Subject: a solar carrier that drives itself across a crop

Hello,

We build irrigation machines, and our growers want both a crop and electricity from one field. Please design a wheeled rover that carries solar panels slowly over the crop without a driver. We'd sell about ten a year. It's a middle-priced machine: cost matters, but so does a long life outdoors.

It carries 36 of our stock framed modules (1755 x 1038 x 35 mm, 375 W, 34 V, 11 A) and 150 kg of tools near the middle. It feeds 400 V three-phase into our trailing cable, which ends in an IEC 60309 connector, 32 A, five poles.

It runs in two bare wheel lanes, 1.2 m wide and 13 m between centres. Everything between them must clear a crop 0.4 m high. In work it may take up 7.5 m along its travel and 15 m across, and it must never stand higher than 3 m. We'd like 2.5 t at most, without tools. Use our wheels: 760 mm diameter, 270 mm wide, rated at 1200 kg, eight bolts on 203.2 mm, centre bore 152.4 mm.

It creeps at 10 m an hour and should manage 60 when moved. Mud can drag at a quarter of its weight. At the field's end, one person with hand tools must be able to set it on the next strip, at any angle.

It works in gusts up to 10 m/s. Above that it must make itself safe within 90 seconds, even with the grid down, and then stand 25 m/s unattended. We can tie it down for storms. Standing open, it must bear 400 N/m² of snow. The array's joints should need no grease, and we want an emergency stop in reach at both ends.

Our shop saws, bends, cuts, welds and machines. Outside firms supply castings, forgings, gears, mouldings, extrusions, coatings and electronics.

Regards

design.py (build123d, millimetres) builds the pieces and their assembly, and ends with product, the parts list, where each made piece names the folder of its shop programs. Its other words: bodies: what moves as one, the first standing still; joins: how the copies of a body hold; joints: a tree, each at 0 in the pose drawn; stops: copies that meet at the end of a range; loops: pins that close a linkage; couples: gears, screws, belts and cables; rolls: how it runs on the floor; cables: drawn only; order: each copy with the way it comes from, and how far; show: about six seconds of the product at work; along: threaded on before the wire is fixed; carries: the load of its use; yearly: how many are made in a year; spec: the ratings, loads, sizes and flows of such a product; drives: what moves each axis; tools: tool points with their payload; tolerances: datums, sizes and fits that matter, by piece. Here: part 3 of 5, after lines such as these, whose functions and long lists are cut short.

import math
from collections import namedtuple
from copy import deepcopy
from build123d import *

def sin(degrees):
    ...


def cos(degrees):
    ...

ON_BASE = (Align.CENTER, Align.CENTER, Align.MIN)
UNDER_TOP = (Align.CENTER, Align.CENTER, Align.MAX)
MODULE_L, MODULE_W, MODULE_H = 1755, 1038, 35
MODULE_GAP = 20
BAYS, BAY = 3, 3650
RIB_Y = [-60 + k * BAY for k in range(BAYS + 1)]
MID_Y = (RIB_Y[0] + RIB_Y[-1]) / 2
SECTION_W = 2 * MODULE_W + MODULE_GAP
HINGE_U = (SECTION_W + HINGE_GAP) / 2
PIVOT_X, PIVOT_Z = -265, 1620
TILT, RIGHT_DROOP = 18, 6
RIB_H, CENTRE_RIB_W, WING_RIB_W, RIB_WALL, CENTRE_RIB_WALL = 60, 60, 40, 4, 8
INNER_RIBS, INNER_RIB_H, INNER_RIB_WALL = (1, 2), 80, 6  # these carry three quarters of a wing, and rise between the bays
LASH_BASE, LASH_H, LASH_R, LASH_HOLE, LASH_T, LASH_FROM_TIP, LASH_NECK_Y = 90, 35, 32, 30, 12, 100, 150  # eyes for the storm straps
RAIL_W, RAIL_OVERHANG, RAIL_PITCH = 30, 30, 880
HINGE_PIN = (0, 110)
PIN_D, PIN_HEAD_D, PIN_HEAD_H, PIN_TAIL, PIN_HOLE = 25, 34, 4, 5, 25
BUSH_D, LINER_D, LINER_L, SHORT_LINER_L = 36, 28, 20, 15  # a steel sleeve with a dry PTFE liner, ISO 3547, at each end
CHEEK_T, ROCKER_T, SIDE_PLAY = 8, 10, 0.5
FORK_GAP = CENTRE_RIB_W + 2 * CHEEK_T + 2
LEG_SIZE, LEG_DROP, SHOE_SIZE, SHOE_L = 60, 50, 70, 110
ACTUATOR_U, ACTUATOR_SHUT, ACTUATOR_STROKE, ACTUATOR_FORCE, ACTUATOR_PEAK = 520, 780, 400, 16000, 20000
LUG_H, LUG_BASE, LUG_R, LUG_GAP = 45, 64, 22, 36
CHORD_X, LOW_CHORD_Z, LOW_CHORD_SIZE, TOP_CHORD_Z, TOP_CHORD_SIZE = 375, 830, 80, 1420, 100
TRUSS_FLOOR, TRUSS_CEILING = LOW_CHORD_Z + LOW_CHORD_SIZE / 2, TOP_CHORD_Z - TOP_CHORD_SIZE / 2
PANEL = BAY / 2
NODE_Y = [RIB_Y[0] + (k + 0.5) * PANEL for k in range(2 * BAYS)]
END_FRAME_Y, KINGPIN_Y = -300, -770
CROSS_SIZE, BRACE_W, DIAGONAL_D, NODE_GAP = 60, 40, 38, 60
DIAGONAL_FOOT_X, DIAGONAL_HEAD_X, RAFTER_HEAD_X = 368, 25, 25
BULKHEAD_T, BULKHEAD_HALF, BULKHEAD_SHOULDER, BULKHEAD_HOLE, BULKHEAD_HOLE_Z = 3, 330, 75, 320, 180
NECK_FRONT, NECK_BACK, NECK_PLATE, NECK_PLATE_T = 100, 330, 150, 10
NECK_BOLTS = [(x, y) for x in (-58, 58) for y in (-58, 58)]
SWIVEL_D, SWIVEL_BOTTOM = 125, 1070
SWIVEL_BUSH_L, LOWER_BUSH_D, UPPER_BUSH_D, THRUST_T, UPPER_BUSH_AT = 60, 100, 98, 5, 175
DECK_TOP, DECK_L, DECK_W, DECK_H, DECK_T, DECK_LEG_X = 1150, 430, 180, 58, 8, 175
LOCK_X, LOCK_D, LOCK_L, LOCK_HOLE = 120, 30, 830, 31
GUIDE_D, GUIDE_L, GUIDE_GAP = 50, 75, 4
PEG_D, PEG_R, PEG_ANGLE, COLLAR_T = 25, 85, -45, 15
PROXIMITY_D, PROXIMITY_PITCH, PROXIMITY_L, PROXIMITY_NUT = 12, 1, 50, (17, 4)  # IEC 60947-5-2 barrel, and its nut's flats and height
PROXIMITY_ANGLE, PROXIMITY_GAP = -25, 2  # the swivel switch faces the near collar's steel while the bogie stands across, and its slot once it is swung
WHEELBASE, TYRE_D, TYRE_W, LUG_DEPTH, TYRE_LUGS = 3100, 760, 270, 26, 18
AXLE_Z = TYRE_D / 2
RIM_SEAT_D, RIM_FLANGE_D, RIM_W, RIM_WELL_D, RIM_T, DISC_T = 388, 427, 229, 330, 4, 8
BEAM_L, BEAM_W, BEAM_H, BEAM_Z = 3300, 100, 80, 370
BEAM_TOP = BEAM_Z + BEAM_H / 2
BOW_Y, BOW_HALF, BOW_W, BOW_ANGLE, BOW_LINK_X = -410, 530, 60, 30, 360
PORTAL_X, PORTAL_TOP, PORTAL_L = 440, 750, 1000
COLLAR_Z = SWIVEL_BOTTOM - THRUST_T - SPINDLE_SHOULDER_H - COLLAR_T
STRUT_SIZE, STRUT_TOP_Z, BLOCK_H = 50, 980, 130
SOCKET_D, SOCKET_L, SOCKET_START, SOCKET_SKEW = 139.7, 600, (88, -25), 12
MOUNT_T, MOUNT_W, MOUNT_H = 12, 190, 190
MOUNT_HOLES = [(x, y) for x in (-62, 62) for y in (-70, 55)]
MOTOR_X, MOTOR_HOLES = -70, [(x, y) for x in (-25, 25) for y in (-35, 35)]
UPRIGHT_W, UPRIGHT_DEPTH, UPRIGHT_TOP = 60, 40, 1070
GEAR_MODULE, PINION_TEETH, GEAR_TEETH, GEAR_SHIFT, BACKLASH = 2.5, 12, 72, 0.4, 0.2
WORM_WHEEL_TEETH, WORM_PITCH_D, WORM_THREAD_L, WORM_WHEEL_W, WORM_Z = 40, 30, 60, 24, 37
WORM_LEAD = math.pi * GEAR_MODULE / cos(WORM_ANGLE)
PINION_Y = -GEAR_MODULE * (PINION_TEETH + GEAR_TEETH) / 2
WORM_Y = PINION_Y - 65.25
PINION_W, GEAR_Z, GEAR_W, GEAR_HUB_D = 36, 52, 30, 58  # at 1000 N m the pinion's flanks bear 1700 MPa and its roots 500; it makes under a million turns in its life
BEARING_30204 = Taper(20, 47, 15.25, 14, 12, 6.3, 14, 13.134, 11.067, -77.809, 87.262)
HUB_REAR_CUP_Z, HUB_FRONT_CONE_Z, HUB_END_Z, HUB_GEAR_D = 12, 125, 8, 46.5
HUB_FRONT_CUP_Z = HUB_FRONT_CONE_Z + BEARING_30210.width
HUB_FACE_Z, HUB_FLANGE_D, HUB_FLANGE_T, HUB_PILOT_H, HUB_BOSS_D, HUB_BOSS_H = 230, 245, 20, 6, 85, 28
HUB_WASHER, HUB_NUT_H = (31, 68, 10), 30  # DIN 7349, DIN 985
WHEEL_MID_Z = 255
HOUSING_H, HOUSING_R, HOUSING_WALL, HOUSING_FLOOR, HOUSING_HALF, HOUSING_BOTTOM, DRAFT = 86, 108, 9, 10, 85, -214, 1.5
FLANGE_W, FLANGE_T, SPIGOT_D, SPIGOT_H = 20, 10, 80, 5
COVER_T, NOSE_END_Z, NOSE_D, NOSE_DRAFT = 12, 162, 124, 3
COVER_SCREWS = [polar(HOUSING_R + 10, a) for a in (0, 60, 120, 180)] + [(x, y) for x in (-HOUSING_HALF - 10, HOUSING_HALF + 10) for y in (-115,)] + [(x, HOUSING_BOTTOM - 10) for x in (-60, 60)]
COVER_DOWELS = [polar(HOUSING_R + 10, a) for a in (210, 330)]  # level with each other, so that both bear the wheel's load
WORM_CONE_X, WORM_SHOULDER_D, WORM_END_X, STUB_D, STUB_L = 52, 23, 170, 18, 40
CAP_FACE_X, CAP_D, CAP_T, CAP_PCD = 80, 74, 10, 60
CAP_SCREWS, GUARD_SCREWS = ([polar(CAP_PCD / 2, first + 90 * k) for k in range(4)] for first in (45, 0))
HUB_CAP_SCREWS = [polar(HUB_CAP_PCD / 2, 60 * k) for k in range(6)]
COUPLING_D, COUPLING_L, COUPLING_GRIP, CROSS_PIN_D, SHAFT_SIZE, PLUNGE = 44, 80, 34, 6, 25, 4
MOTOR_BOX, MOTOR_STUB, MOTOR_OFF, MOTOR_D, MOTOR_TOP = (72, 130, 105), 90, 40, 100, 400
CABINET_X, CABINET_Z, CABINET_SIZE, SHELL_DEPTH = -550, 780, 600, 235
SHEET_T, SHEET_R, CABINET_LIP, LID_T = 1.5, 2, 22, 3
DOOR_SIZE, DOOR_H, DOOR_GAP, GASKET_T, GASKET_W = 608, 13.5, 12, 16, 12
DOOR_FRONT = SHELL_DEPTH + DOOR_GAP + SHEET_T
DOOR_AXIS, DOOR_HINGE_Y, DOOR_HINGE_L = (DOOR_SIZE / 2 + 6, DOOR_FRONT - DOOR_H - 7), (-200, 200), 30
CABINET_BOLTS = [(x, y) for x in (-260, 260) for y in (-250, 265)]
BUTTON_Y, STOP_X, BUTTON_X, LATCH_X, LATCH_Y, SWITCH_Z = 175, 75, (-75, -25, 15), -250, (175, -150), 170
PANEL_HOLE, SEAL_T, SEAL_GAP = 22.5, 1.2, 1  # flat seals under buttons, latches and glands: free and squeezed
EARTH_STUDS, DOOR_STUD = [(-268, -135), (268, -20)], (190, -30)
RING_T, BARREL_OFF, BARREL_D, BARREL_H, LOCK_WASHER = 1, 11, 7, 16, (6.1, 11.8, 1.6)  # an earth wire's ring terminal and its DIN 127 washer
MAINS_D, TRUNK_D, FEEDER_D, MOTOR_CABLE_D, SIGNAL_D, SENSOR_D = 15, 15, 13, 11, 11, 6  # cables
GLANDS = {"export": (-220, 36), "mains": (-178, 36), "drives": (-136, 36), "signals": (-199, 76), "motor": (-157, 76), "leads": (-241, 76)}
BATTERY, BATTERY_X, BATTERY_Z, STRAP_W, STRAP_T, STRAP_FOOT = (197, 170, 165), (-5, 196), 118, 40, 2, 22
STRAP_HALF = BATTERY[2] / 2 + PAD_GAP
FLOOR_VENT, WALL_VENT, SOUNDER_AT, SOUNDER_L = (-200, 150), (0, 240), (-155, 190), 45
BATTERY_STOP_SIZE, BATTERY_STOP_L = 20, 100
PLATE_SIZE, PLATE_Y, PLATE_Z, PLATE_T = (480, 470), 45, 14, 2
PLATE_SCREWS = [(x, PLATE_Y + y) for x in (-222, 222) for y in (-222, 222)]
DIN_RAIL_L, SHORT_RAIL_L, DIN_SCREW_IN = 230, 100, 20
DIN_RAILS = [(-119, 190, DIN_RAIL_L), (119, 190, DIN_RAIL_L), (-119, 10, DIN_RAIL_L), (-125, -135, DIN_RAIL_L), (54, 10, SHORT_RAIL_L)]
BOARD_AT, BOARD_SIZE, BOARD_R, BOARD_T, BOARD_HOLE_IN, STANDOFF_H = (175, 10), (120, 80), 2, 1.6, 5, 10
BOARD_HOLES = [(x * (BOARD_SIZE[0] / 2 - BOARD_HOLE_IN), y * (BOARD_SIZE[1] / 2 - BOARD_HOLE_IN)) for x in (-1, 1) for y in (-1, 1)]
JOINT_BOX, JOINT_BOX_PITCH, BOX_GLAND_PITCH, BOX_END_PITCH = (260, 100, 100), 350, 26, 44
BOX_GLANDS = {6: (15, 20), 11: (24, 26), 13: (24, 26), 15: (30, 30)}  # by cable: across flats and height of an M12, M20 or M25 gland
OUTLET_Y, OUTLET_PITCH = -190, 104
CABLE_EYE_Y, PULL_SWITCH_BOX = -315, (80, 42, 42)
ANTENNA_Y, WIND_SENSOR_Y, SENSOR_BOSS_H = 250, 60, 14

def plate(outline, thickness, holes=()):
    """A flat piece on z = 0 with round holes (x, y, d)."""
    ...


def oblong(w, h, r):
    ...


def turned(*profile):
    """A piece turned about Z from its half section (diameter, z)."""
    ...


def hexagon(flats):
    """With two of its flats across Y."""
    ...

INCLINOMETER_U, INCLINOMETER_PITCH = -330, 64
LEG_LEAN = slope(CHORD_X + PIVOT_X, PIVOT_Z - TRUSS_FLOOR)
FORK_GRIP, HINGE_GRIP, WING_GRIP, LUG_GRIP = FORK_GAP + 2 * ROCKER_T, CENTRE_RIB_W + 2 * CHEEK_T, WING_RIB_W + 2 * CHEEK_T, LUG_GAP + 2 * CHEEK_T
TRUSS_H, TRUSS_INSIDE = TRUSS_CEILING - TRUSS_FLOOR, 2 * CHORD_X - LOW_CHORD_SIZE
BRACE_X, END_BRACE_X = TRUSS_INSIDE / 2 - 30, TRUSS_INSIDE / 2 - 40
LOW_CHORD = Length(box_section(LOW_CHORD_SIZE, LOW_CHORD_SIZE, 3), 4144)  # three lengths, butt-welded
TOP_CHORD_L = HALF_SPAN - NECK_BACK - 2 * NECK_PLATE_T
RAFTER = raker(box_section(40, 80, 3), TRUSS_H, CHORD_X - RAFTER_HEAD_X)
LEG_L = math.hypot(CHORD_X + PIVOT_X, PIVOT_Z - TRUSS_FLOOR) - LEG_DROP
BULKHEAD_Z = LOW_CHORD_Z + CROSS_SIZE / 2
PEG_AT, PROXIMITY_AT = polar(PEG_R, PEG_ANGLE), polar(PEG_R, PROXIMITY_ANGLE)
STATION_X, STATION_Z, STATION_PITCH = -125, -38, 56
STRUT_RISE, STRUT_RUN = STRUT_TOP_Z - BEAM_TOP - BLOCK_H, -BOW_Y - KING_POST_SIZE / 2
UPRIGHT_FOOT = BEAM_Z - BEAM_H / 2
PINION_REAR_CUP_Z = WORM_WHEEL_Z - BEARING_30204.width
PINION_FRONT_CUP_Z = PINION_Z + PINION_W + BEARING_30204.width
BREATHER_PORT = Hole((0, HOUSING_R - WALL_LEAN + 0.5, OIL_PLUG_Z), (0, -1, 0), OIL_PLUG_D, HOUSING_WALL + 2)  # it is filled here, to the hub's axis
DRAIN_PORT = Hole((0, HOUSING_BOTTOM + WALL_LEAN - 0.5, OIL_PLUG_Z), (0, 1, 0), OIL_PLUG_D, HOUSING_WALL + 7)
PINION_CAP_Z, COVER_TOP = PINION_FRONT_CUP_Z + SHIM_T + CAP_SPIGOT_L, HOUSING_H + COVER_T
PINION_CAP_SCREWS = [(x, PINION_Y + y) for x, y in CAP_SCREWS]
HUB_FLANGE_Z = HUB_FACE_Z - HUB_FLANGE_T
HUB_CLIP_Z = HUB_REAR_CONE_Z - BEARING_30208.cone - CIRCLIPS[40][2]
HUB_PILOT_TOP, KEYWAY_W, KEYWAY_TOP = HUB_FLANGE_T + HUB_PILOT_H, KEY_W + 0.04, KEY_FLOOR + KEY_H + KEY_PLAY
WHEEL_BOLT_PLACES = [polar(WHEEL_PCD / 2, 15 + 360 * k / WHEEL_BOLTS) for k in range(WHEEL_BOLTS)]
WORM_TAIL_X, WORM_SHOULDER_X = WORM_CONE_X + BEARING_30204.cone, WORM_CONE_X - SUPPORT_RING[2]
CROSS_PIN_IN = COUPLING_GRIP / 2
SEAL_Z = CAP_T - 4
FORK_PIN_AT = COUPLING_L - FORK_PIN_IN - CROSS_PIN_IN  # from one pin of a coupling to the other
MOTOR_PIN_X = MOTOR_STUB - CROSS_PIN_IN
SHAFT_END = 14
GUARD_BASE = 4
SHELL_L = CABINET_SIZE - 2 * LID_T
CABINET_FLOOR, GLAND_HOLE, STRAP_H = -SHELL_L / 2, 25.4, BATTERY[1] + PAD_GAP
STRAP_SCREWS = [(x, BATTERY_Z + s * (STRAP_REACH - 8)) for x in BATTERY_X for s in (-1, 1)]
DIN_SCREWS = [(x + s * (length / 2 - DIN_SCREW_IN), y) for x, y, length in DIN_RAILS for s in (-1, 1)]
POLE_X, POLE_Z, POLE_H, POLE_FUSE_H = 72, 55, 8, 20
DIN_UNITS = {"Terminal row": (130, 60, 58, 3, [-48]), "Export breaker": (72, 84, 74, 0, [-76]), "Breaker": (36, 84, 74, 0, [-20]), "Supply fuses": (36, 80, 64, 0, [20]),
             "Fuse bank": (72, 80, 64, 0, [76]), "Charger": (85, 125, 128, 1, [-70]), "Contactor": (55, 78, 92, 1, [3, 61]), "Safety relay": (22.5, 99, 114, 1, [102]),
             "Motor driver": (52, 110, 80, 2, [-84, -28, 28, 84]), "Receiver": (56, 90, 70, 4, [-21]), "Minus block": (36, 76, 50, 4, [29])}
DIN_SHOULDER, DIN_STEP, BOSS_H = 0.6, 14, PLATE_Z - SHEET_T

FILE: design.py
def make_cabinet_vent():
    """M25 x 1.5, with a membrane under its cap."""
    with BuildPart() as vent:
        extrude(hexagon(30), 6, (0, 0, 1))
        add(turned((0, -10), (25, -10), (25, 6), (30, 8), (30, 14), (0, 14)))
    return vent.part


def make_gland_nut():
    with BuildPart() as nut:
        with BuildSketch():
            RegularPolygon(16, 6, major_radius=False)
            Circle(12.5, mode=Mode.SUBTRACT)
        extrude(amount=6)
    return nut.part


def operator(*front):
    """The front of a 22 mm panel device, with its threaded neck under z = 0."""
    return turned((0, -12), (22, -12), (22, 0), *front, (0, front[-1][1]))


def make_stop_button_collar():
    return operator((60, 0), (60, 2), (30, 2), (30, 18))


def mushroom(d):
    return turned((0, 0), (d - 12, 0), (d, 6), (d, 14), (d - 8, 19), (d / 2, 21), (0, 21))


def make_push_button():
    return operator((29, 0), (29, 8), (26, 11), (22, 11), (22, 9))


def make_main_switch_plate():
    with BuildPart() as front:
        Box(66, 66, 22, align=ON_BASE)
        fillet(front.edges().filter_by(Axis.Z), 6)
        Cylinder(11, 12, align=UNDER_TOP)
    return front.part


def make_main_switch_knob():
    with BuildPart() as knob:
        Cylinder(26, 8, align=ON_BASE)
        Box(14, 60, 26, align=ON_BASE)
        fillet(knob.edges().group_by(Axis.Z)[-1], 4)
    return knob.part


CONTACT_BLOCK, SWITCH_BLOCK = (30, 42, 44), (56, 64, 70)


def contact_block(size):
    """Screws on the neck of a panel device from behind; it bears on z = 0."""
    with BuildPart() as block:
        Cylinder(14.5, 12, align=ON_BASE)
        with Locations((0, 0, 12)):
            Box(size[0], size[1], size[2] - 12, align=ON_BASE)
        Cylinder(11, 12, align=ON_BASE, mode=Mode.SUBTRACT)
    return block.part


STATION_BOX = (72, 64, 50)


def make_stop_station_box():
    with BuildPart() as box:
        Box(*STATION_BOX, align=ON_BASE)
        fillet(box.edges().filter_by(Axis.Z), 6)
        with Locations((-STATION_PITCH / 2, 0), (STATION_PITCH / 2, 0)):
            Cylinder(2.2, STATION_BOX[2], align=ON_BASE, mode=Mode.SUBTRACT)
    return box.part


Entry = namedtuple("Entry", "at way d")


def top_entry(column, row=0):
    return Entry((column * BOX_GLAND_PITCH, JOINT_BOX[1] / 2 + row * BOX_GLAND_PITCH, JOINT_BOX[2] / 2), (0, 0, 1), SENSOR_D)


def end_entries(side, cables):
    """Up to four glands in the end at that side, by the names and diameters of their cables."""
    places = [(side * JOINT_BOX[0] / 2, (JOINT_BOX[1] + y * BOX_END_PITCH) / 2, z * BOX_END_PITCH / 2) for z in (1, -1) for y in (-1, 1)]
    return {name: Entry(at, (side, 0, 0), d) for at, (name, d) in zip(places, cables.items())}


BOX_ENTRIES = {
    "near": {"stop": top_entry(-4), "inclinometer": top_entry(-3), "neck bond": top_entry(0), "swivel": top_entry(4),
             **end_entries(1, {"far motor": FEEDER_D, "bus": SIGNAL_D, "actuator 1": MOTOR_CABLE_D, "actuator 2": MOTOR_CABLE_D}),
             **end_entries(-1, {"drives": TRUNK_D, "signals": SIGNAL_D, "bogie bond": SENSOR_D})},
    "far": {"stop": top_entry(-4), "wind": top_entry(-3), "neck bond": top_entry(0), **{f"string {k}": top_entry(2 + k // 2, k % 2 - 0.5) for k in range(6)},
            **end_entries(-1, {"far motor": FEEDER_D, "mains": MAINS_D, "bus": SIGNAL_D}),
            **end_entries(1, {"dc": MAINS_D, "ac": MAINS_D, "bogie bond": SENSOR_D, "motor": MOTOR_CABLE_D})}}


def joint_box(end):
    """Its feet lie on y = 0 and its lid faces +y; every cable has a gland of its own, on the top or an end."""
    length, depth, height = JOINT_BOX
    on_feet = (Align.CENTER, Align.MIN, Align.CENTER)
    with BuildPart() as box:
        Box(length, depth, height, align=on_feet)
        fillet(box.edges().filter_by(Axis.Y), 6)
        Box(JOINT_BOX_PITCH + 16, 5, 24, align=on_feet)
        with GridLocations(JOINT_BOX_PITCH, 0, 2, 1):
            Cylinder(2.2, 10, rotation=(90, 0, 0), mode=Mode.SUBTRACT)
        for entry in BOX_ENTRIES[end].values():
            across, high = BOX_GLANDS[entry.d]
            with BuildSketch(Plane(entry.at, z_dir=entry.way)):
                RegularPolygon(across / 2, 6, major_radius=False)
            extrude(amount=high / 4)
            with Locations(Plane(entry.at, z_dir=entry.way)):
                Cylinder(across / 2 - 1, high, align=ON_BASE)
    return box.part


def make_pull_switch():
    """Its foot lies on z = 0; the ring on its plunger takes a cord from the trailing cable."""
    with BuildPart() as switch:
        Box(OUTLET_PITCH + 16, 24, 6, align=ON_BASE)
        Box(*PULL_SWITCH_BOX, align=ON_BASE)
        Cylinder(5, PULL_SWITCH_BOX[2] + 16, align=ON_BASE)
        with Locations((0, 0, PULL_SWITCH_BOX[2] + 26)):
            Torus(12, 3, rotation=(90, 0, 0))
        with GridLocations(OUTLET_PITCH, 0, 2, 1):
            Cylinder(2.75, 6, align=ON_BASE, mode=Mode.SUBTRACT)
    return switch.part


OUTLET_BOX, OUTLET_RISE = (80, 90, 84), 10


def make_outlet_body():
    """IEC 60309 appliance inlet, so that the live trailing cable ends in sleeves; its foot lies on z = 0 and its mouth looks up, along y."""
    with BuildPart() as body:
        Box(OUTLET_PITCH + 16, 24, 6, align=ON_BASE)
        with Locations((0, OUTLET_RISE)):
            Box(*OUTLET_BOX, align=ON_BASE)
        with Locations(Plane((0, OUTLET_RISE + OUTLET_BOX[1] / 2, 48), z_dir=(0, 1, 0))):
            Cylinder(33, 45, align=ON_BASE)
            Cylinder(28, 45, align=ON_BASE, mode=Mode.SUBTRACT)
        with Locations((-OUTLET_PITCH / 2, 0), (OUTLET_PITCH / 2, 0)):
            Cylinder(2.75, 6, align=ON_BASE, mode=Mode.SUBTRACT)
    return body.part


def make_outlet_lid():
    return turned((0, 0), (72, 0), (72, 8), (60, 14), (0, 14))


INVERTER_BOX = (470, 470, 220)


def make_inverter():
    with BuildPart() as inverter:
        Box(*INVERTER_BOX, align=ON_BASE)
        fillet(inverter.edges().filter_by(Axis.Z), 25)
        with Locations((0, 0, 8)):
            with GridLocations(24, 0, 17, 1):
                Box(14, INVERTER_BOX[1], 55, align=ON_BASE, mode=Mode.SUBTRACT)  # air ways of the heat sink
        add(plate(Pos(0, 7.5) * oblong(560, 555, 15), 4, [(x, y, 9) for x, y in CABINET_BOLTS]))
    return inverter.part


def make_antenna():
    return turned((0, -12), (12, -12), (12, 0), (86, 0), (86, 14), (64, 32), (30, 40), (0, 40))


def make_wind_sensor():
    return turned((0, -12), (12, -12), (12, 0), (84, 0), (84, 16), (20, 20), (20, 30), (84, 34), (84, 40), (0, 44))


def make_swivel_switch():
    """Its sensing face lies on z = 0."""
    return turned((0, 0), (PROXIMITY_D - 1, 0), (PROXIMITY_D, 0.5), (PROXIMITY_D, PROXIMITY_L), (0, PROXIMITY_L))


def make_swivel_switch_nut():
    flats, height = PROXIMITY_NUT
    return plate(hexagon(flats), height, [(0, 0, PROXIMITY_D)])


def make_inclinometer():
    with BuildPart() as sensor:
        Box(INCLINOMETER_PITCH + 14, 36, 4, align=ON_BASE)
        Box(48, 36, 24, align=ON_BASE)
        with Locations((-INCLINOMETER_PITCH / 2, 0), (INCLINOMETER_PITCH / 2, 0)):
            Cylinder(2.2, 4, align=ON_BASE, mode=Mode.SUBTRACT)
    return sensor.part


# ================================================================ where every copy stands, what holds it, and the order of assembly
PLACES, BODIES, FRONT_CHEEKS = {}, {"spine": []}, {}
JOINS, JOINTS, LOOPS, COUPLES, STOPS, DRIVES, TYRES, ORDER = [], [], [], [], [], [], [], []
UPRIGHT_PLANE = Rot(90, 0, 0)  # x right, y up, z toward -Y
FLIP = Rot(180, 0, 0)
UP, DOWN = (0, 0, 1), (0, 0, -1)


def point(frame, at=(0, 0, 0)):
    return [round(v, 3) for v in (frame * Pos(*at)).position]


def heading(frame, way=UP):
    return [round(v, 6) for v in ((frame * Pos(*way)).position - frame.position).normalized()]


def along(start, way, height=UP):
    """Lays a sawn length from start along way, the h of its section toward height."""
    return Plane(start, x_dir=way, z_dir=height).location


def raked(start, end, rise):
    """Lays a mitred length between two parallel faces that lie across "rise"."""
    way = Vector(end) - Vector(start)
    return along(start, way, way.cross(Vector(rise)) * -1)


def about(pin, degrees):
    return Pos(*pin) * Rot(0, 0, degrees) * Pos(-pin[0], -pin[1])


def facing(at, way, x_dir=None):
    return Plane(at, x_dir=x_dir, z_dir=way).location


def put(piece, body, place):
    PLACES.setdefault(piece, []).append(place)
    name = f"{piece}-{len(PLACES[piece])}"
    BODIES.setdefault(body, []).append(name)
    return name


def bring(steps, names, way, travel):
    steps.append({"put": list(names), "from": list(way), "travel": travel} if steps else {"put": list(names)})


def fit(steps, piece, body, places, travel=100, own=UP, way=None):
    """Adds copies and the steps that bring them: from the world's direction "way", or from the piece's "own"."""
    names, batches = [put(piece, body, place) for place in places], {}
    for name, place in zip(names, places):
        batches.setdefault(tuple(way or heading(place, own)), []).append(name)
    for direction, batch in batches.items():
        bring(steps, batch, direction, travel)
    return names


def fit_unit(steps, parts, way, travel):
    """Brings the parts (piece, body, place) of one bought unit together."""
    names = [put(*part) for part in parts]
    bring(steps, names, way, travel)
    return names


def built_aside(name, steps):
    ORDER.append({"group": name, "steps": steps})
    return "@" + name


def join(kind, firsts, seconds):
    JOINS.extend([a, b, kind] for a in firsts for b in seconds)


def hinge(name, on, frame, at=(0, 0, 0), axis=UP, **more):
    JOINTS.append({"name": name, "type": "hinge", "on": on, "moves": more.pop("moves", name), "at": point(frame, at), "axis": heading(frame, axis), **more})


def close_loop(first, second, frame, at=(0, 0, 0)):
    LOOPS.append({"between": [first, second], "at": point(frame, at), "axis": heading(frame)})


def pin(steps, piece, body, frames, cheeks, grip, d=PIN_D):
    """Headed pins through the middle planes "frames", each tight in the cheek under its head and with its circlip."""
    seats = [frame * FLIP * Pos(0, 0, -grip / 2) for frame in frames]
    pins = fit(steps, piece, body, seats, grip + 20, own=DOWN)
    clips = fit(steps, f"Circlip {d}", body, [seat * Pos(0, 0, grip + SIDE_PLAY + 0.05) for seat in seats], 20)
    for name, cheek, clip in zip(pins, cheeks, clips):
        JOINS.extend([[name, cheek, "press"], [clip, name, "snap"]])

def bush(steps, piece, body, frame, length, seats):
    """Presses in the sleeve, and a liner into each of its ends."""
    sleeves = fit(steps, piece, body, [frame * Pos(0, 0, -length / 2)], length + 20)
    kind, deep = ("Liner", LINER_L) if length > 2 * LINER_L else ("Short liner", SHORT_LINER_L)
    join("press", sleeves, seats + fit(steps, kind, body, [frame * end * Pos(0, 0, length / 2 - SIDE_PLAY - deep) for end in (Location(), FLIP)], 40))


def lashing_eyes(steps, body, carrier, frames):
    """Each frame has its origin on the carrier's face and its y pointing away from it."""
    join("weld", carrier, fit(steps, "Lashing eye", body, [frame * Pos(0, 0, -LASH_T / 2) for frame in frames], 30, own=(0, 1, 0)))


def earth_stud(steps, body, place, carrier, travel=40):
    """A welded boss, kept free of paint, with ring terminal, lock washer and screw; the wire leaves along the z of "place"."""
    stud = place * Pos(-BARREL_OFF, 0, 0)
    join("weld", carrier, fit(steps, "Plate boss", body, [stud], travel))
    fit(steps, "Ring terminal", body, [place * Pos(0, 0, BOSS_H)], travel)
    for piece, z in (("Lock washer M6", RING_T), ("Cap screw M6x12", RING_T + LOCK_WASHER[2])):
        fit(steps, piece, body, [stud * Pos(0, 0, BOSS_H + z)], travel)


def fork(steps, piece, body, frame, gap, thickness, name=None, travel=40, way=None):
    """Two plates, one on each side of the middle plane "frame"; the front one is kept under "name" for the pins."""
    front = fit(steps, piece, body, [frame * Pos(0, 0, gap / 2)], travel, way=way)
    FRONT_CHEEKS.setdefault(name, []).extend(front)
    return front + fit(steps, piece, body, [frame * Pos(0, 0, -gap / 2 - thickness)], travel, own=DOWN, way=way)


# ---------------------------------------------------------------- frames
ENDS = {"near": Pos(0, KINGPIN_Y, 0), "far": Pos(0, 2 * MID_Y - KINGPIN_Y, 0) * Rot(0, 0, 180)}
STANDS = [Pos(PIVOT_X, y, PIVOT_Z) * UPRIGHT_PLANE for y in RIB_Y]
RIBS = [stand * Rot(0, 0, TILT) for stand in STANDS]
WINGS = {"left": (-1, 0), "right": (1, RIGHT_DROOP)}
HINGES = {side: [rib * Rot(0, 0, 90 + 90 * s) * Pos(-HINGE_U, 0) for rib in RIBS] for side, (s, _) in WINGS.items()}
CENTRE = Pos(PIVOT_X, 0, PIVOT_Z) * Rot(0, -TILT, 0)
SECTIONS = {"centre": CENTRE}
for side, (s, fold) in WINGS.items():
    SECTIONS[f"{side} wing"] = CENTRE * Pos(s * HINGE_U, 0, -s * HINGE_PIN[1]) * Rot(0, fold, 0) * Pos(s * HINGE_U, 0, s * HINGE_PIN[1])
MODULE_Y = [bay * BAY + MODULE_L / 2 + row * (MODULE_L + MODULE_GAP) for bay in range(BAYS) for row in range(2)]
MODULE_U = (MODULE_W + MODULE_GAP) / 2
RAIL_Y = [y + s * RAIL_PITCH / 2 for y in MODULE_Y for s in (-1, 1)]
ACTUATOR_FEET = [Pos(CHORD_X, RIB_Y[k], TRUSS_FLOOR + LUG_H) * UPRIGHT_PLANE for k in INNER_RIBS]
ACTUATOR_HEADS = [RIBS[k] * Pos(ACTUATOR_U, -RIB_H / 2 - LUG_H) for k in INNER_RIBS]
ACTUATORS = [facing(foot.position, head.position - foot.position, (head.position - foot.position).cross(Vector(0, -1, 0))) for foot, head in zip(ACTUATOR_FEET, ACTUATOR_HEADS)]
ACTUATOR_OUT = (ACTUATOR_HEADS[0].position - ACTUATOR_FEET[0].position).length - ACTUATOR_SHUT
GEARBOX_Y = -BEAM_W / 2 - MOUNT_T
CABINET = Pos(CABINET_X, -BEAM_W / 2 - UPRIGHT_DEPTH - 1.5, CABINET_Z) * UPRIGHT_PLANE
GEARMOTOR = Pos(MOTOR_X, GEARBOX_Y - WORM_Z, AXLE_Z + WORM_Y) * UPRIGHT_PLANE
STATION = Pos(STATION_X, -DECK_W / 2, DECK_TOP + STATION_Z) * UPRIGHT_PLANE
OUTLET, PULL_SWITCH = (facing((BOW_LINK_X + s * BOW_W / 2, OUTLET_Y, BEAM_Z), (s, 0, 0), (0, -1, 0)) for s in (-1, 1))
INCLINOMETER = RIBS[1] * facing((INCLINOMETER_U, -RIB_H / 2, 0), (0, -1, 0), (1, 0, 0))
NECK_TOP = TOP_CHORD_Z + TOP_CHORD_SIZE / 2
SENSOR_Z = NECK_TOP + SENSOR_BOSS_H
RAIL_STUD_U, RAIL_STUD_Y = SECTION_W / 2 - 80, RAIL_Y[-1] + RAIL_W / 2  # earth studs
RAIL_STUDS = {"left wing": [RAIL_STUD_U], "centre": [-RAIL_STUD_U, 120, RAIL_STUD_U], "right wing": [-RAIL_STUD_U]}
CRANK_STUD = STANDS[-1] * Pos(-15, -110, FORK_GRIP / 2)
NECK_STUD, PORTAL_STUD = Pos(0, 200, TRUSS_CEILING) * FLIP, facing((170, BEAM_W / 2, PORTAL_TOP - BEAM_H / 2), (0, 1, 0), (1, 0, 0))
JOINT_BOX_PLACE = Pos(0, DECK_W / 2, DECK_TOP + STATION_Z)
SWIVEL_SWITCH = Pos(*PROXIMITY_AT, COLLAR_Z + COLLAR_T + PROXIMITY_GAP)


def actuator_travel(tilt):
    head = RIBS[INNER_RIBS[0]] * Rot(0, 0, tilt) * Pos(ACTUATOR_U, -RIB_H / 2 - LUG_H)
    return round((head.position - ACTUATOR_FEET[0].position).length - ACTUATOR_SHUT - ACTUATOR_OUT, 2)


# ---------------------------------------------------------------- spine
def build_head(steps, frame, low_chords, top_chord, sensors):
    """The black head that carries a bogie's kingpin: MIG fillets all round."""
    legs = fit(steps, "Head leg", "spine", [frame * raked((s * CHORD_X, 0, TRUSS_FLOOR), (s * DECK_LEG_X, 0, DECK_TOP - DECK_T), UP) for s in (-1, 1)], 400, way=UP)
    JOINS.extend([leg, chord, "weld"] for leg, chord in zip(legs, low_chords))
    deck = fit(steps, "Head deck", "spine", [frame * Pos(0, 0, DECK_TOP)], 400)
    housing = fit(steps, "Swivel housing", "spine", [frame * Pos(0, 0, SWIVEL_BOTTOM)], 450)
    backing = fit(steps, "Lock plate", "spine", [frame * Pos(0, 0, SWIVEL_BOTTOM)], 100, own=DOWN)
    peg = fit(steps, "Stop peg", "spine", [frame * along((*PEG_AT, COLLAR_Z), UP, (0, 1, 0))], 100, way=DOWN)
    guides = fit(steps, "Lock guide", "spine", [frame * along((s * LOCK_X, 0, COLLAR_Z + COLLAR_T + GUIDE_GAP), UP, (0, 1, 0)) for s in (-1, 1)], 100, way=DOWN)
    join("weld", deck, legs + housing)
    join("weld", backing, housing + peg + guides)
    joint = frame * Pos(0, NECK_BACK + NECK_PLATE_T, TOP_CHORD_Z) * UPRIGHT_PLANE
    inner, outer = (fit(steps, "Neck plate", "spine", [joint * Pos(0, 0, z)], 200, way=UP) for z in (-NECK_PLATE_T, 0))
    neck = fit(steps, "Neck", "spine", [frame * along((0, -NECK_FRONT, TOP_CHORD_Z), (0, 1, 0))], 200)
    join("weld", inner, [top_chord])
    join("weld", outer, neck)
    for s in (-1, 1):
        for piece, seat, travel in (("Bolt M12x35", Pos(0, 0, NECK_PLATE_T), 45), ("Nut M12", Pos(0, 0, -NECK_PLATE_T) * FLIP, 25)):
            names = [put(piece, "spine", joint * Pos(x, y) * seat) for x, y in NECK_BOLTS if x * s > 0]
            steps.append({"put": names, "path": [[travel * v for v in heading(joint * seat)], [400 * v for v in heading(joint, (s, 0, 0))]]})
    lashing_eyes(steps, "spine", neck, [frame * Pos(s * TOP_CHORD_SIZE / 2, LASH_NECK_Y, TOP_CHORD_Z) * Rot(0, 0, -90 * s) for s in (-1, 1)])
    join("weld", neck, housing + fit(steps, "Sensor boss", "spine", [frame * Pos(0, y, NECK_TOP) for y in sensors], 40))
    earth_stud(steps, "spine", frame * NECK_STUD, neck)
    return housing, peg[0]


def build_stand(steps, k, low_chord, top_chord):
    """The fixed crank and the leg that carry one rib's pivot."""
    leg = STANDS[k] * Rot(0, 0, -LEG_LEAN) * along((0, -LEG_DROP - LEG_L, -FORK_GRIP / 2 - LEG_SIZE / 2), (0, 1, 0), DOWN)
    names = fit(steps, "Stand leg", "spine", [leg], 900, own=(1, 0, 0)) + fit(steps, "Leg shoe", "spine", [leg], 900, own=(1, 0, 0))
    cranks = fork(steps, "Crank plate", "spine", STANDS[k], FORK_GAP, ROCKER_T, "cranks", 600, UP)
    join("weld", names, [low_chord])
    join("weld", cranks, [top_chord])
    join("weld", names[:1], cranks[1:])
    if k == BAYS:
        earth_stud(steps, "spine", CRANK_STUD, cranks[:1])


def build_spine():
    """A triangular lattice girder, MIG-welded in a jig and galvanised as one."""
    steps, lengthwise = [], (0, 1, 0)
    low, first = {}, MID_Y - 1.5 * LOW_CHORD.length
    for k in range(3):
        low[-1, k], low[1, k] = fit(steps, "Low chord", "spine", [along((s * CHORD_X, first + k * LOW_CHORD.length, LOW_CHORD_Z), lengthwise) for s in (-1, 1)])
    low_at = lambda s, y: low[s, (y - first) // LOW_CHORD.length]
    JOINS.extend([low[s, k], low[s, k + 1], "weld"] for s in (-1, 1) for k in (0, 1))
    cross_y = [END_FRAME_Y, *NODE_Y, 2 * MID_Y - END_FRAME_Y]
    crosses = fit(steps, "Cross member", "spine", [along((-TRUSS_INSIDE / 2, y, LOW_CHORD_Z), (1, 0, 0)) for y in cross_y])
    JOINS.extend([cross, low_at(s, y), "weld"] for cross, y in zip(crosses, cross_y) for s in (-1, 1))
    for k in (BAYS, BAYS + 1):  # the two middle ones carry the tools
        join("weld", [crosses[k]], fit(steps, "Tool plate", "spine", [Pos(0, cross_y[k], LOW_CHORD_Z - CROSS_SIZE / 2) * FLIP], 30))
    for k, (front, back) in enumerate(zip(cross_y, cross_y[1:])):
        piece, x = ("End brace", END_BRACE_X) if k in (0, len(NODE_Y)) else ("Brace", BRACE_X)
        x *= (-1) ** k
        join("weld", fit(steps, piece, "spine", [raked((-x, front + CROSS_SIZE / 2, LOW_CHORD_Z), (x, back - CROSS_SIZE / 2, LOW_CHORD_Z), lengthwise)], way=UP), crosses[k:k + 2])
    webs = [("Rafter", s, (s * CHORD_X, y, TRUSS_FLOOR), (s * RAFTER_HEAD_X, y, TRUSS_CEILING)) for s in (-1, 1) for y in (cross_y[0], cross_y[-1])]
    webs += [("Diagonal", s, (s * DIAGONAL_FOOT_X, y + way * NODE_GAP, TRUSS_FLOOR), (s * DIAGONAL_HEAD_X, y + way * (PANEL / 2 - NODE_GAP), TRUSS_CEILING))
             for s in (-1, 1) for y in NODE_Y for way in (-1, 1)]
    names = [put(piece, "spine", raked(foot, head, UP)) for piece, _, foot, head in webs]
    bring(steps, names, UP, 600)
    lapped = END_FRAME_Y - RAFTER.section["h"] / 2 - BULKHEAD_T / 2  # at the ends they lie on the rafters
    bulkhead_y = [lapped, *NODE_Y, 2 * MID_Y - lapped]
    bulkheads = fit(steps, "Bulkhead", "spine", [Pos(0, y + BULKHEAD_T / 2, BULKHEAD_Z) * UPRIGHT_PLANE for y in bulkhead_y], 600, way=UP)
    top = fit(steps, "Top chord", "spine", [along((0, y, TOP_CHORD_Z), lengthwise) for y in (MID_Y - TOP_CHORD_L,)])
    top += fit(steps, "Top chord", "spine", [along((0, MID_Y, TOP_CHORD_Z), lengthwise)], 150)
    JOINS.append([*top, "weld"])
    for name, (_, s, foot, head) in zip(names, webs):
        join("weld", [name], [low_at(s, foot[1]), top[head[1] > MID_Y]])
    for name, y, feet in zip(bulkheads, bulkhead_y, [names[0:4:2], *([cross] for cross in crosses[1:-1]), names[1:4:2]]):
        join("weld", [name], [*feet, top[y > MID_Y]])
    heads = {"near": build_head(steps, ENDS["near"], (low[-1, 0], low[1, 0]), top[0], [ANTENNA_Y]),
             "far": build_head(steps, ENDS["far"], (low[1, 2], low[-1, 2]), top[1], [ANTENNA_Y, WIND_SENSOR_Y])}
    for k, y in enumerate(RIB_Y):
        build_stand(steps, k, low_at(-1, y), top[y > MID_Y])
    for foot in ACTUATOR_FEET:
        join("weld", fork(steps, "Actuator lug", "spine", foot, LUG_GAP, CHEEK_T, "actuator feet", 700, UP), [low_at(1, foot.position.Y)])
    for end, frame in ENDS.items():
        housing = heads[end][0]
        join("press", fit(steps, "Upper swivel bush", "spine", [frame * Pos(0, 0, SWIVEL_BOTTOM + UPPER_BUSH_AT)], 550, own=DOWN), housing)
        join("press", fit(steps, "Lower swivel bush", "spine", [frame * Pos(0, 0, SWIVEL_BOTTOM)], 400, own=DOWN), housing)
    fit(steps, "Swivel switch", "spine", [ENDS["near"] * SWIVEL_SWITCH], 60, own=DOWN)
    fit(steps, "Swivel switch nut", "spine", [ENDS["near"] * Pos(*PROXIMITY_AT, SWIVEL_BOTTOM + COLLAR_T)], 20)
    return built_aside("spine", steps), heads


# ---------------------------------------------------------------- bogies
def build_bogie_frame(steps, body, frame, collar_piece):
    """MIG-welded from box sections, then painted."""
    across, outward = (1, 0, 0), (0, -1, 0)
    lay = lambda piece, places, travel=300, way=UP: fit(steps, piece, body, [frame * place for place in places], travel, way=heading(frame, way))
    beam = lay("Beam", [along((-BEAM_L / 2, 0, BEAM_Z), across)])
    for s in (-1, 1):
        join("weld", beam, lay("Beam cap", [facing((s * BEAM_L / 2, 0, BEAM_Z), (s, 0, 0), (0, s, 0))], 20, (s, 0, 0)))
    links = lay("Bow link", [along((s * BOW_LINK_X, -BEAM_W / 2, BEAM_Z), outward) for s in (-1, 1)])
    bow = lay("Bow bar", [along((-BOW_HALF, BOW_Y, BEAM_Z), across)])
    arms = lay("Bow arm", [along((s * BOW_HALF, BOW_Y, BEAM_Z), (s * cos(BOW_ANGLE), sin(BOW_ANGLE), 0), (0, 0, -s)) for s in (-1, 1)])
    join("weld", beam + bow, links + arms)
    front = [Pos(s * WHEELBASE / 2, -BEAM_W / 2, AXLE_Z) * UPRIGHT_PLANE for s in (-1, 1)]
    join("weld", beam, lay("Gearbox mount", front) + lay("Motor mount", [Pos(MOTOR_X, -BEAM_W / 2, AXLE_Z + WORM_Y) * UPRIGHT_PLANE]))
    uprights = [along((CABINET_X + x, -BEAM_W / 2 - UPRIGHT_DEPTH / 2, UPRIGHT_FOOT), UP, outward) for x, y in CABINET_BOLTS if y > 0]
    posts = lay("Portal post", [along((s * PORTAL_X, 0, BEAM_TOP), UP, outward) for s in (-1, 1)])
    socket = lay("Coupling socket", [along((*SOCKET_START, BEAM_TOP + SOCKET_D / 2), (sin(SOCKET_SKEW), -cos(SOCKET_SKEW), 0))])
    block = lay("Strut block", [along((0, BOW_Y, BEAM_TOP), UP, across)])
    bar = lay("Portal bar", [along((-PORTAL_L / 2, 0, PORTAL_TOP - BEAM_H / 2), across)])
    king = lay("King post", [along((0, 0, PORTAL_TOP), UP, across)])
    strut = lay("Strut", [along((0, BOW_Y, BEAM_TOP + BLOCK_H), (0, STRUT_RUN, STRUT_RISE), across)], 600)
    collar = lay(collar_piece, [Pos(0, 0, COLLAR_Z)])
    spindle = lay("Spindle", [Pos(0, 0, SWIVEL_BOTTOM - THRUST_T)])
    stays = lay("Upright", uprights, 1000)
    join("weld", beam, lay("Jack pad", [Pos(0, 0, BEAM_Z - BEAM_H / 2) * FLIP], 30, DOWN))
    for firsts, seconds in ((beam + bar, posts), (bow, socket + block), (beam, socket + stays), (bar, king), (strut, block + king), (collar, king + spindle)):
        join("weld", firsts, seconds)
    earth_stud(steps, body, frame * PORTAL_STUD, bar)
    for stay, x in zip(stays, [x for x, y in CABINET_BOLTS if y > 0]):
        join("crimp", fit(steps, "Rivet nut", body, [frame * CABINET * Pos(x, y, -1.5) for bolt_x, y in CABINET_BOLTS if bolt_x == x], 30), [stay])
    return collar[0], links[1:]


def fit_bearing(steps, size, body, place, seat, part):
    """A taper roller bearing's cup into its seat, or its cone on its shaft."""
    names = fit(steps, f"Bearing {size} {part}", body, [place], 260, own=UP if part == "cup" else DOWN)
    join("press", names, seat)
    return names


def build_gearbox(end, side, s, frame):
    """Worm and spur stage in a cast tub; the joint face and the caps are sealed with flange sealant, and all screws set with thread lock."""
    bogie, wheel, pinion, line = f"{end} bogie", f"{end} {side} wheel", f"{end} {side} pinion", f"{end} drive"
    at = lambda z, y=0: frame * Pos(0, y, z)
    worm_axis = frame * facing((0, WORM_Y, WORM_Z), (-s, 0, 0), (0, 1, 0))
    outward = heading(frame)

    steps = []
    shaft = fit(steps, "Hub shaft", wheel, [frame])
    fit(steps, "Hub spacer", wheel, [at(GEAR_Z + GEAR_W)], 140, own=DOWN)
    gear = fit(steps, "Output gear", wheel, [frame], 100, own=DOWN)
    fit_bearing(steps, 30208, wheel, at(HUB_REAR_CUP_Z), shaft, "cone")
    join("snap", fit(steps, "Circlip 40", wheel, [at(HUB_CLIP_Z + 0.1)], 20, own=DOWN), shaft)
    fit_bearing(steps, 30210, wheel, at(HUB_FRONT_CUP_Z) * FLIP, shaft, "cone")
    hub = built_aside(f"{wheel} hub", steps)

    steps = []
    small = fit(steps, "Pinion shaft", pinion, [at(0, PINION_Y)])
    worm_wheel = fit(steps, "Worm wheel", pinion, [at(WORM_Z, PINION_Y)], 60, own=DOWN)
    fit_bearing(steps, 30204, pinion, at(PINION_REAR_CUP_Z, PINION_Y), small, "cone")
    fit_bearing(steps, 30204, pinion, at(PINION_FRONT_CUP_Z, PINION_Y) * FLIP, small, "cone")
    layshaft = built_aside(f"{pinion} shaft", steps)

    # The gear lies between the worm wheel and the pinion's front cone, so the shafts are meshed from the side and lowered together, each held by its outer end.
    steps = [{"put": [hub]}]
    bring(steps, [layshaft], heading(frame, (0, -1, 0)), 60)
    gear_set = built_aside(f"{wheel} gear set", steps)

    cap_face, nose, sealed = worm_axis * Pos(0, 0, CAP_FACE_X), at(NOSE_END_Z), {}
    for piece, seal, face in (("Seal cap", "Input seal", cap_face), ("Hub cap", "Hub seal", nose)):
        steps = []
        join("press", fit(steps, piece, bogie, [face]), fit(steps, seal, bogie, [face * Pos(0, 0, SEAL_Z) * FLIP], 40))
        sealed[piece] = built_aside(f"{wheel} {piece.lower()}", steps)

    steps = []
    housing = fit(steps, "Gearbox housing", bogie, [frame])
    join("press", housing, fit(steps, "Dowel", bogie, [frame * Pos(x, y, HOUSING_H - FLANGE_T) for x, y in COVER_DOWELS], 40))
    fit_bearing(steps, 30208, bogie, at(HUB_REAR_CUP_Z), housing, "cup")
    fit_bearing(steps, 30204, bogie, at(PINION_REAR_CUP_Z, PINION_Y), housing, "cup")
    bring(steps, [gear_set], outward, 120)
    fit(steps, "Gearbox cover", bogie, [frame], 220)
    fit(steps, "Cap screw M8x20", bogie, [frame * Pos(x, y, HOUSING_H - FLANGE_T) * FLIP for x, y in COVER_SCREWS], 130)
    for size, shim, seat in ((30210, "Hub shim", at(HUB_FRONT_CUP_Z)), (30204, "Cup shim", at(PINION_FRONT_CUP_Z, PINION_Y))):
        fit(steps, f"Bearing {size} cup", bogie, [seat * FLIP], 200, own=DOWN)
        fit(steps, shim, bogie, [seat], 200)
    bring(steps, [sealed["Hub cap"]], outward, 160)
    fit(steps, "Blind cap", bogie, [at(PINION_CAP_Z, PINION_Y)], 100)
    fit(steps, "Cap screw M6x20", bogie, [nose * Pos(x, y, CAP_T) for x, y in HUB_CAP_SCREWS] + [at(PINION_CAP_Z + CAP_T) * Pos(x, y) for x, y in PINION_CAP_SCREWS], 70)
    join("press", shaft, fit(steps, "Hub key", wheel, [frame], 30, own=(1, 0, 0)))
    for piece, z in (("Hub flange", 0), ("Hub washer", HUB_PILOT_TOP), ("Hub nut", HUB_PILOT_TOP + HUB_WASHER[2])):
        fit(steps, piece, wheel, [at(HUB_FLANGE_Z + z)], 120)
    worm = fit(steps, "Worm", line, [worm_axis], 220)
    steps[-1].update(lead=WORM_LEAD, at=point(worm_axis))
    for way in (worm_axis, worm_axis * FLIP):
        seat = way * Pos(0, 0, WORM_CONE_X + BEARING_30204.width) * FLIP
        fit(steps, "Support ring", line, [way * Pos(0, 0, WORM_SHOULDER_X)], 160)
        fit_bearing(steps, 30204, line, seat, worm, "cone")
        fit(steps, "Bearing 30204 cup", bogie, [seat], 160, own=DOWN)
        fit(steps, "Cup shim", bogie, [seat * FLIP], 160)
    blind_face = worm_axis * FLIP * Pos(0, 0, CAP_FACE_X)
    fit(steps, "Blind cap", bogie, [blind_face], 80)
    bring(steps, [sealed["Seal cap"]], heading(worm_axis), 140)
    fit(steps, "Cap screw M6x20", bogie, [face * Pos(x, y, CAP_T) for face in (blind_face, cap_face) for x, y in CAP_SCREWS], 70)
    for piece, port in (("Drain plug", DRAIN_PORT), ("Breather", BREATHER_PORT)):
        fit(steps, piece, bogie, [frame * facing(port.at, port.along) * Pos(0, 0, 0.5) * FLIP], 40)
    fit_coupling(steps, "Sliding coupling", line, worm_axis * Pos(0, 0, WORM_END_X - COUPLING_GRIP), worm)
    fit(steps, "Shaft guard", bogie, [cap_face * Pos(0, 0, CAP_T)], 160)
    for piece, z in (("Washer M5", GUARD_BASE), ("Cap screw M5x12", GUARD_BASE + 1)):
        fit(steps, piece, bogie, [cap_face * Pos(x, y, CAP_T + z) for x, y in GUARD_SCREWS], 300)

    hinge(wheel, bogie, frame)
    hinge(pinion, bogie, frame, (0, PINION_Y, 0))
    COUPLES.append({"follows": pinion, "drive": line, "ratio": -1 / WORM_WHEEL_TEETH, "between": worm_wheel + worm})
    COUPLES.append({"follows": wheel, "drive": pinion, "ratio": -PINION_TEETH / GEAR_TEETH, "between": gear + small})
    return built_aside(f"{wheel} gearbox", steps)


COUPLINGS = {}


def fit_coupling(steps, piece, body, place, stub):
    names = fit(steps, piece, body, [place], 60)
    join("press", names + stub, fit(steps, "Cross pin", body, [place * Pos(0, 0, CROSS_PIN_IN) * UPRIGHT_PLANE], 160))
    COUPLINGS.setdefault(body, []).append((names, place))


def build_bogie(end, frame):
    body, line, steps = f"{end} bogie", f"{end} drive", []
    outward, inward = heading(frame, (0, -1, 0)), heading(frame, (0, 1, 0))
    collar, link = build_bogie_frame(steps, body, frame, "Stop collar" if end == "near" else "Far stop collar")
    if end == "near":  # the trailing cable's mesh grip is shackled here, and leaves a slack loop to the plug
        lashing_eyes(steps, body, link, [frame * Pos(BOW_LINK_X + BOW_W / 2, CABLE_EYE_Y, BEAM_Z) * Rot(0, 0, -90)])

    motor, unit = frame * GEARMOTOR, []
    by = fit_unit(unit, [("Gearmotor", body, motor), ("Gearmotor shaft", line, motor)], UP, 0)
    for s in (-1, 1):
        fit_coupling(unit, "Shaft coupling", line, motor * facing((s * (MOTOR_STUB - COUPLING_GRIP), 0, 0), (s, 0, 0), (0, 1, 0)), by[1:])
    steps.append({"put": [built_aside(line, unit)], "path": [[20 * v for v in outward], [0, 0, -520]]})
    fit(steps, "Cap screw M8x25", body, [motor * Pos(x, y, -WORM_Z - MOUNT_T) * FLIP for x, y in MOTOR_HOLES], 200)
    hinge(line, body, motor, axis=(1, 0, 0))
    # 350 W at 1500 rpm is 2.2 N m; through the 10:1 worm at 80% that is 17.8 N m at 150 rpm. At 240:1 and 47% each wheel gets 1000 N m, and mud asks 690.
    DRIVES.append({"joint": line, "by": by, "rated": 17.8, "peak": 35, "speed": 900, "brake": False})

    for side, s in (("left", -1), ("right", 1)):
        box = frame * Pos(s * WHEELBASE / 2, GEARBOX_Y, AXLE_Z) * UPRIGHT_PLANE
        steps.append({"put": [build_gearbox(end, side, s, box)], "path": [[20 * v for v in outward], [0, 0, -300]]})
        fit(steps, "Bolt M12x25", body, [box * Pos(x, y, -MOUNT_T) * FLIP for x, y in MOUNT_HOLES], 200)
        start = motor * along((s * (MOTOR_PIN_X + FORK_PIN_AT - SHAFT_END), 0, 0), (s, 0, 0), (0, 1, 0))
        shaft = fit(steps, "Long drive shaft" if s > 0 else "Short drive shaft", line, [start], 150, way=DOWN)
        for tight, place in (COUPLINGS[line][s > 0], ([], COUPLINGS[line][-1][1])):
            join("press", tight + shaft, fit(steps, "Cross pin", line, [place * Pos(0, 0, CROSS_PIN_IN + FORK_PIN_AT) * UPRIGHT_PLANE], 200, way=inward))
        wheel, middle = f"{end} {side} wheel", box * Pos(0, 0, WHEEL_MID_Z)
        TYRES.append([wheel, fit_unit(steps, [("Rim", wheel, middle), ("Tyre", wheel, middle * FLIP if s > 0 else middle)], outward, 400)[1]])  # the treads face each other
        fit(steps, "Wheel bolt", wheel, [box * Pos(x, y, HUB_FACE_Z + DISC_T) for x, y in WHEEL_BOLT_PLACES], 250)

    if end == "near":
        fit_cabinet(steps, body, frame * CABINET)
        outlet = frame * OUTLET
        lid = outlet * facing((0, OUTLET_RISE + OUTLET_BOX[1] / 2 + 45, 48), (0, 1, 0))
        fit_unit(steps, [("Outlet body", body, outlet), ("Outlet lid", body, lid)], DOWN, 300)
        fit(steps, "Pull switch", body, [frame * PULL_SWITCH], 30)
        fit(steps, "Cap screw M5x12", body, [frame * foot * Pos(s * OUTLET_PITCH / 2, 0, 6) for foot in (OUTLET, PULL_SWITCH) for s in (-1, 1)], 40)
    else:
        fit(steps, "Inverter", body, [frame * CABINET], 500)
        fit(steps, "Bolt M8x25", body, [frame * CABINET * Pos(x, y, 4) for x, y in CABINET_BOLTS], 400)
    return built_aside(body, steps), collar


# ---------------------------------------------------------------- cabinet
def din_place(name, k=0):
    rail, places = DIN_UNITS[name][3:]
    return Pos(DIN_RAILS[rail][0] + places[k], DIN_RAILS[rail][1], PLATE_Z + PLATE_T)


def pole(k, side, above=0):
    return BATTERY_X[k] + side * POLE_X, CABINET_FLOOR + BATTERY[1] + POLE_H + above, BATTERY_Z + POLE_Z


BOARD = Pos(*BOARD_AT, PLATE_Z + PLATE_T + STANDOFF_H)
MAIN_SWITCH = facing((-CABINET_SIZE / 2, BUTTON_Y, SWITCH_Z), (-1, 0, 0), UP)
DOOR = Pos(0, 0, DOOR_FRONT)


SEALED, ON_SEAL = Pos(0, 0, (SEAL_GAP - SEAL_T) / 2), Pos(0, 0, SEAL_GAP)


def fit_panel_device(steps, body, place, parts, block):
    fit(steps, "Panel seal", body, [place * SEALED], 20)
    fit_unit(steps, [(piece, body, place * ON_SEAL * Pos(0, 0, z)) for piece, z in parts], heading(place), 40)
    fit(steps, block, body, [place * Pos(0, 0, -SHEET_T) * FLIP], 40)

def fit_cabinet(main, body, frame):
    floor = frame * Pos(0, CABINET_FLOOR, 0) * UPRIGHT_PLANE
    out = heading(frame)
    pivots = [frame * facing((DOOR_AXIS[0], y, DOOR_AXIS[1]), (0, 1, 0), (1, 0, 0)) for y in DOOR_HINGE_Y]

    steps = []
    fit(steps, "Mounting plate", body, [frame * Pos(0, 0, PLATE_Z)])
    deck = frame * Pos(0, 0, PLATE_Z + PLATE_T)
    rails = [fit(steps, "DIN rail" if length == DIN_RAIL_L else "Short DIN rail", body, [deck * Pos(x, y)])[0] for x, y, length in DIN_RAILS]
    fit(steps, "Cap screw M5x12", body, [deck * Pos(x, y, 1) for x, y in DIN_SCREWS], 30)
    fit(steps, "Nut M5", body, [deck * Pos(x, y, -PLATE_T) * FLIP for x, y in DIN_SCREWS], 30)
    for name, (*_, rail, places) in DIN_UNITS.items():
        join("snap", fit(steps, name, body, [frame * din_place(name, k) for k in range(len(places))], 160), [rails[rail]])
    fit(steps, "Board standoff", body, [deck * Pos(*BOARD_AT) * Pos(x, y) for x, y in BOARD_HOLES], 30)
    fit(steps, "Nut M3", body, [deck * Pos(*BOARD_AT) * Pos(x, y, -PLATE_T) * FLIP for x, y in BOARD_HOLES], 30)
    fit(steps, "Controller board", body, [frame * BOARD], 150)
    fit(steps, "Cap screw M3x6", body, [frame * BOARD * Pos(x, y, BOARD_T) for x, y in BOARD_HOLES], 150)
    panel = built_aside("mounting plate", steps)

    steps, face = [], frame * DOOR
    door = fit(steps, "Cabinet door", "door", [face])
    caps = fit(steps, "Door hinge cap", "door", pivots, 30, own=(1, 0, 0))
    join("weld", door, caps)
    earth_stud(steps, "door", face * Pos(*DOOR_STUD, -SHEET_T) * FLIP, door)
    join("glue", door, fit(steps, "Door gasket", "door", [face * Pos(0, 0, -SHEET_T - GASKET_T)], 40, own=DOWN))
    fit_panel_device(steps, "door", face * Pos(STOP_X, BUTTON_Y), [("Stop button collar", 0), ("Stop button head", 18)], "Contact block")
    for x in BUTTON_X:
        fit_panel_device(steps, "door", face * Pos(x, BUTTON_Y), [("Push button", 0)], "Contact block")
    latches = {}
    for name, y in zip(("upper latch", "lower latch"), LATCH_Y):
        place = face * Pos(LATCH_X, y)
        fit(steps, "Panel seal", "door", [place * SEALED], 20)
        fit(steps, "Latch body", "door", [place * ON_SEAL], 30)
        fit(steps, "Panel nut", "door", [place * Pos(0, 0, -SHEET_T) * FLIP], 30)
        latches[name] = fit(steps, "Latch tongue", name, [place], 40, own=DOWN)[0]
        hinge(name, "door", place, range=[0, 90])
    leaf = built_aside("door", steps)

    steps = []
    shell = fit(steps, "Cabinet shell", body, [frame])
    join("weld", shell, fit(steps, "Plate boss", body, [frame * Pos(x, y, SHEET_T) for x, y in PLATE_SCREWS], 280))
    for x, y in EARTH_STUDS:
        earth_stud(steps, body, frame * facing((x, y, SHEET_T), UP, (0, 1, 0)), shell, 200)
    base = fit(steps, "Cabinet floor", body, [floor], 30)
    stop = along((BATTERY_X[0] - BATTERY[0] / 2, CABINET_FLOOR, BATTERY_Z + BATTERY_STOP_L / 2), DOWN, (0, 1, 0))
    join("weld", base, fit(steps, "Battery stop", body, [frame * stop], 200, way=out))
    join("weld", shell, base + fit(steps, "Cabinet roof", body, [floor * Pos(0, 0, -SHELL_L - LID_T)], 30, own=DOWN))
    join("weld", shell, fit(steps, "Door hinge foot", body, pivots, 30, own=(1, 0, 0)))
    for piece, seat, names in (("Gland seal", SEALED, GLANDS), ("Gland", ON_SEAL, ("export", "mains", "drives")), ("Thin cable gland", ON_SEAL, ("signals", "motor")),
                               ("Lead gland", ON_SEAL, ("leads",))):
        fit(steps, piece, body, [floor * Pos(*GLANDS[name], LID_T) * seat for name in names], 30)
    fit(steps, "Gland nut", body, [floor * Pos(x, z) * FLIP for x, z in GLANDS.values()], 30)
    for wall, thickness in ((floor * Pos(*FLOOR_VENT, LID_T), LID_T), (frame * Pos(*WALL_VENT) * FLIP, SHEET_T)):  # the batteries' gas leaves by these
        for piece, seat in (("Gland seal", SEALED), ("Cabinet vent", ON_SEAL), ("Gland nut", Pos(0, 0, -thickness) * FLIP)):
            fit(steps, piece, body, [wall * seat], 30)
    for piece, seat in (("Panel seal", SEALED), ("Sounder", ON_SEAL), ("Panel nut", Pos(0, 0, -LID_T) * FLIP)):
        fit(steps, piece, body, [floor * Pos(*SOUNDER_AT, LID_T) * seat], SOUNDER_L + 10)
    bring(steps, [panel], out, 300)
    fit(steps, "Cap screw M6x12", body, [deck * Pos(x, y) for x, y in PLATE_SCREWS], 120)
    fit_panel_device(steps, body, frame * MAIN_SWITCH, [("Main switch plate", 0), ("Main switch knob", 22)], "Main switch block")
    bring(main, [built_aside("cabinet", steps)], out, 500)
    for piece, z in (("Bolt seal", SHEET_T), ("Bolt M8x25", SHEET_T + SEAL_GAP)):
        fit(main, piece, body, [frame * Pos(x, y, z) for x, y in CABINET_BOLTS], 120)

    shifted = lambda *moves: [list(Vector(point(frame, move)) - frame.position) for move in moves]
    for side, x, moves in (("right", BATTERY_X[1], [(-30, 6, 0), (0, 0, 400)]), ("left", BATTERY_X[0], [(0, 6, 0), (0, 0, 400)])):
        steps, place = [], frame * Pos(x, CABINET_FLOOR, BATTERY_Z)
        hat = place * facing((0, 0, 0), (0, 1, 0), UP)
        strap = fit(steps, "Battery strap", body, [hat])
        join("weld", strap, fit(steps, "Weld nut", body, [hat * Pos(z - BATTERY_Z, 0, STRAP_T) for _, z in STRAP_SCREWS[:2]], 200))
        join("glue", strap, fit(steps, "Battery pad", body, [hat * Pos(0, 0, STRAP_H) * FLIP], 200))
        join("glue", strap, fit(steps, "Battery pad", body, [hat * facing((s * STRAP_HALF, 0, STRAP_H / 2), (-s, 0, 0), UP) for s in (-1, 1)], 40))
        strap, steps = built_aside(f"{side} strap", steps), []
        battery = fit(steps, "Battery", body, [place])
        join("glue", battery, fit(steps, "Battery pad", body, [place * facing((BATTERY[0] / 2, BATTERY[1] / 2, 0), (1, 0, 0), UP)], 40))
        bring(steps, [strap], heading(hat), 200)
        main.append({"put": [built_aside(f"{side} battery", steps)], "path": shifted(*moves)})
    fit(main, "Cap screw M4x10", body, [floor * Pos(x, z, LID_T) for x, z in STRAP_SCREWS], 30)
    fit(main, "Battery fuse", body, [frame * facing(pole(0, -1), (0, 1, 0))], 30)
    main.append({"put": [leaf], "path": shifted((0, DOOR_HINGE_L, 0), (16, 0, 0), (0, 0, 200))})
    hinge("door", body, pivots[0], range=[0, 135], after=dict.fromkeys(latches, 90), holds_by=[latches["upper latch"], shell[0]])
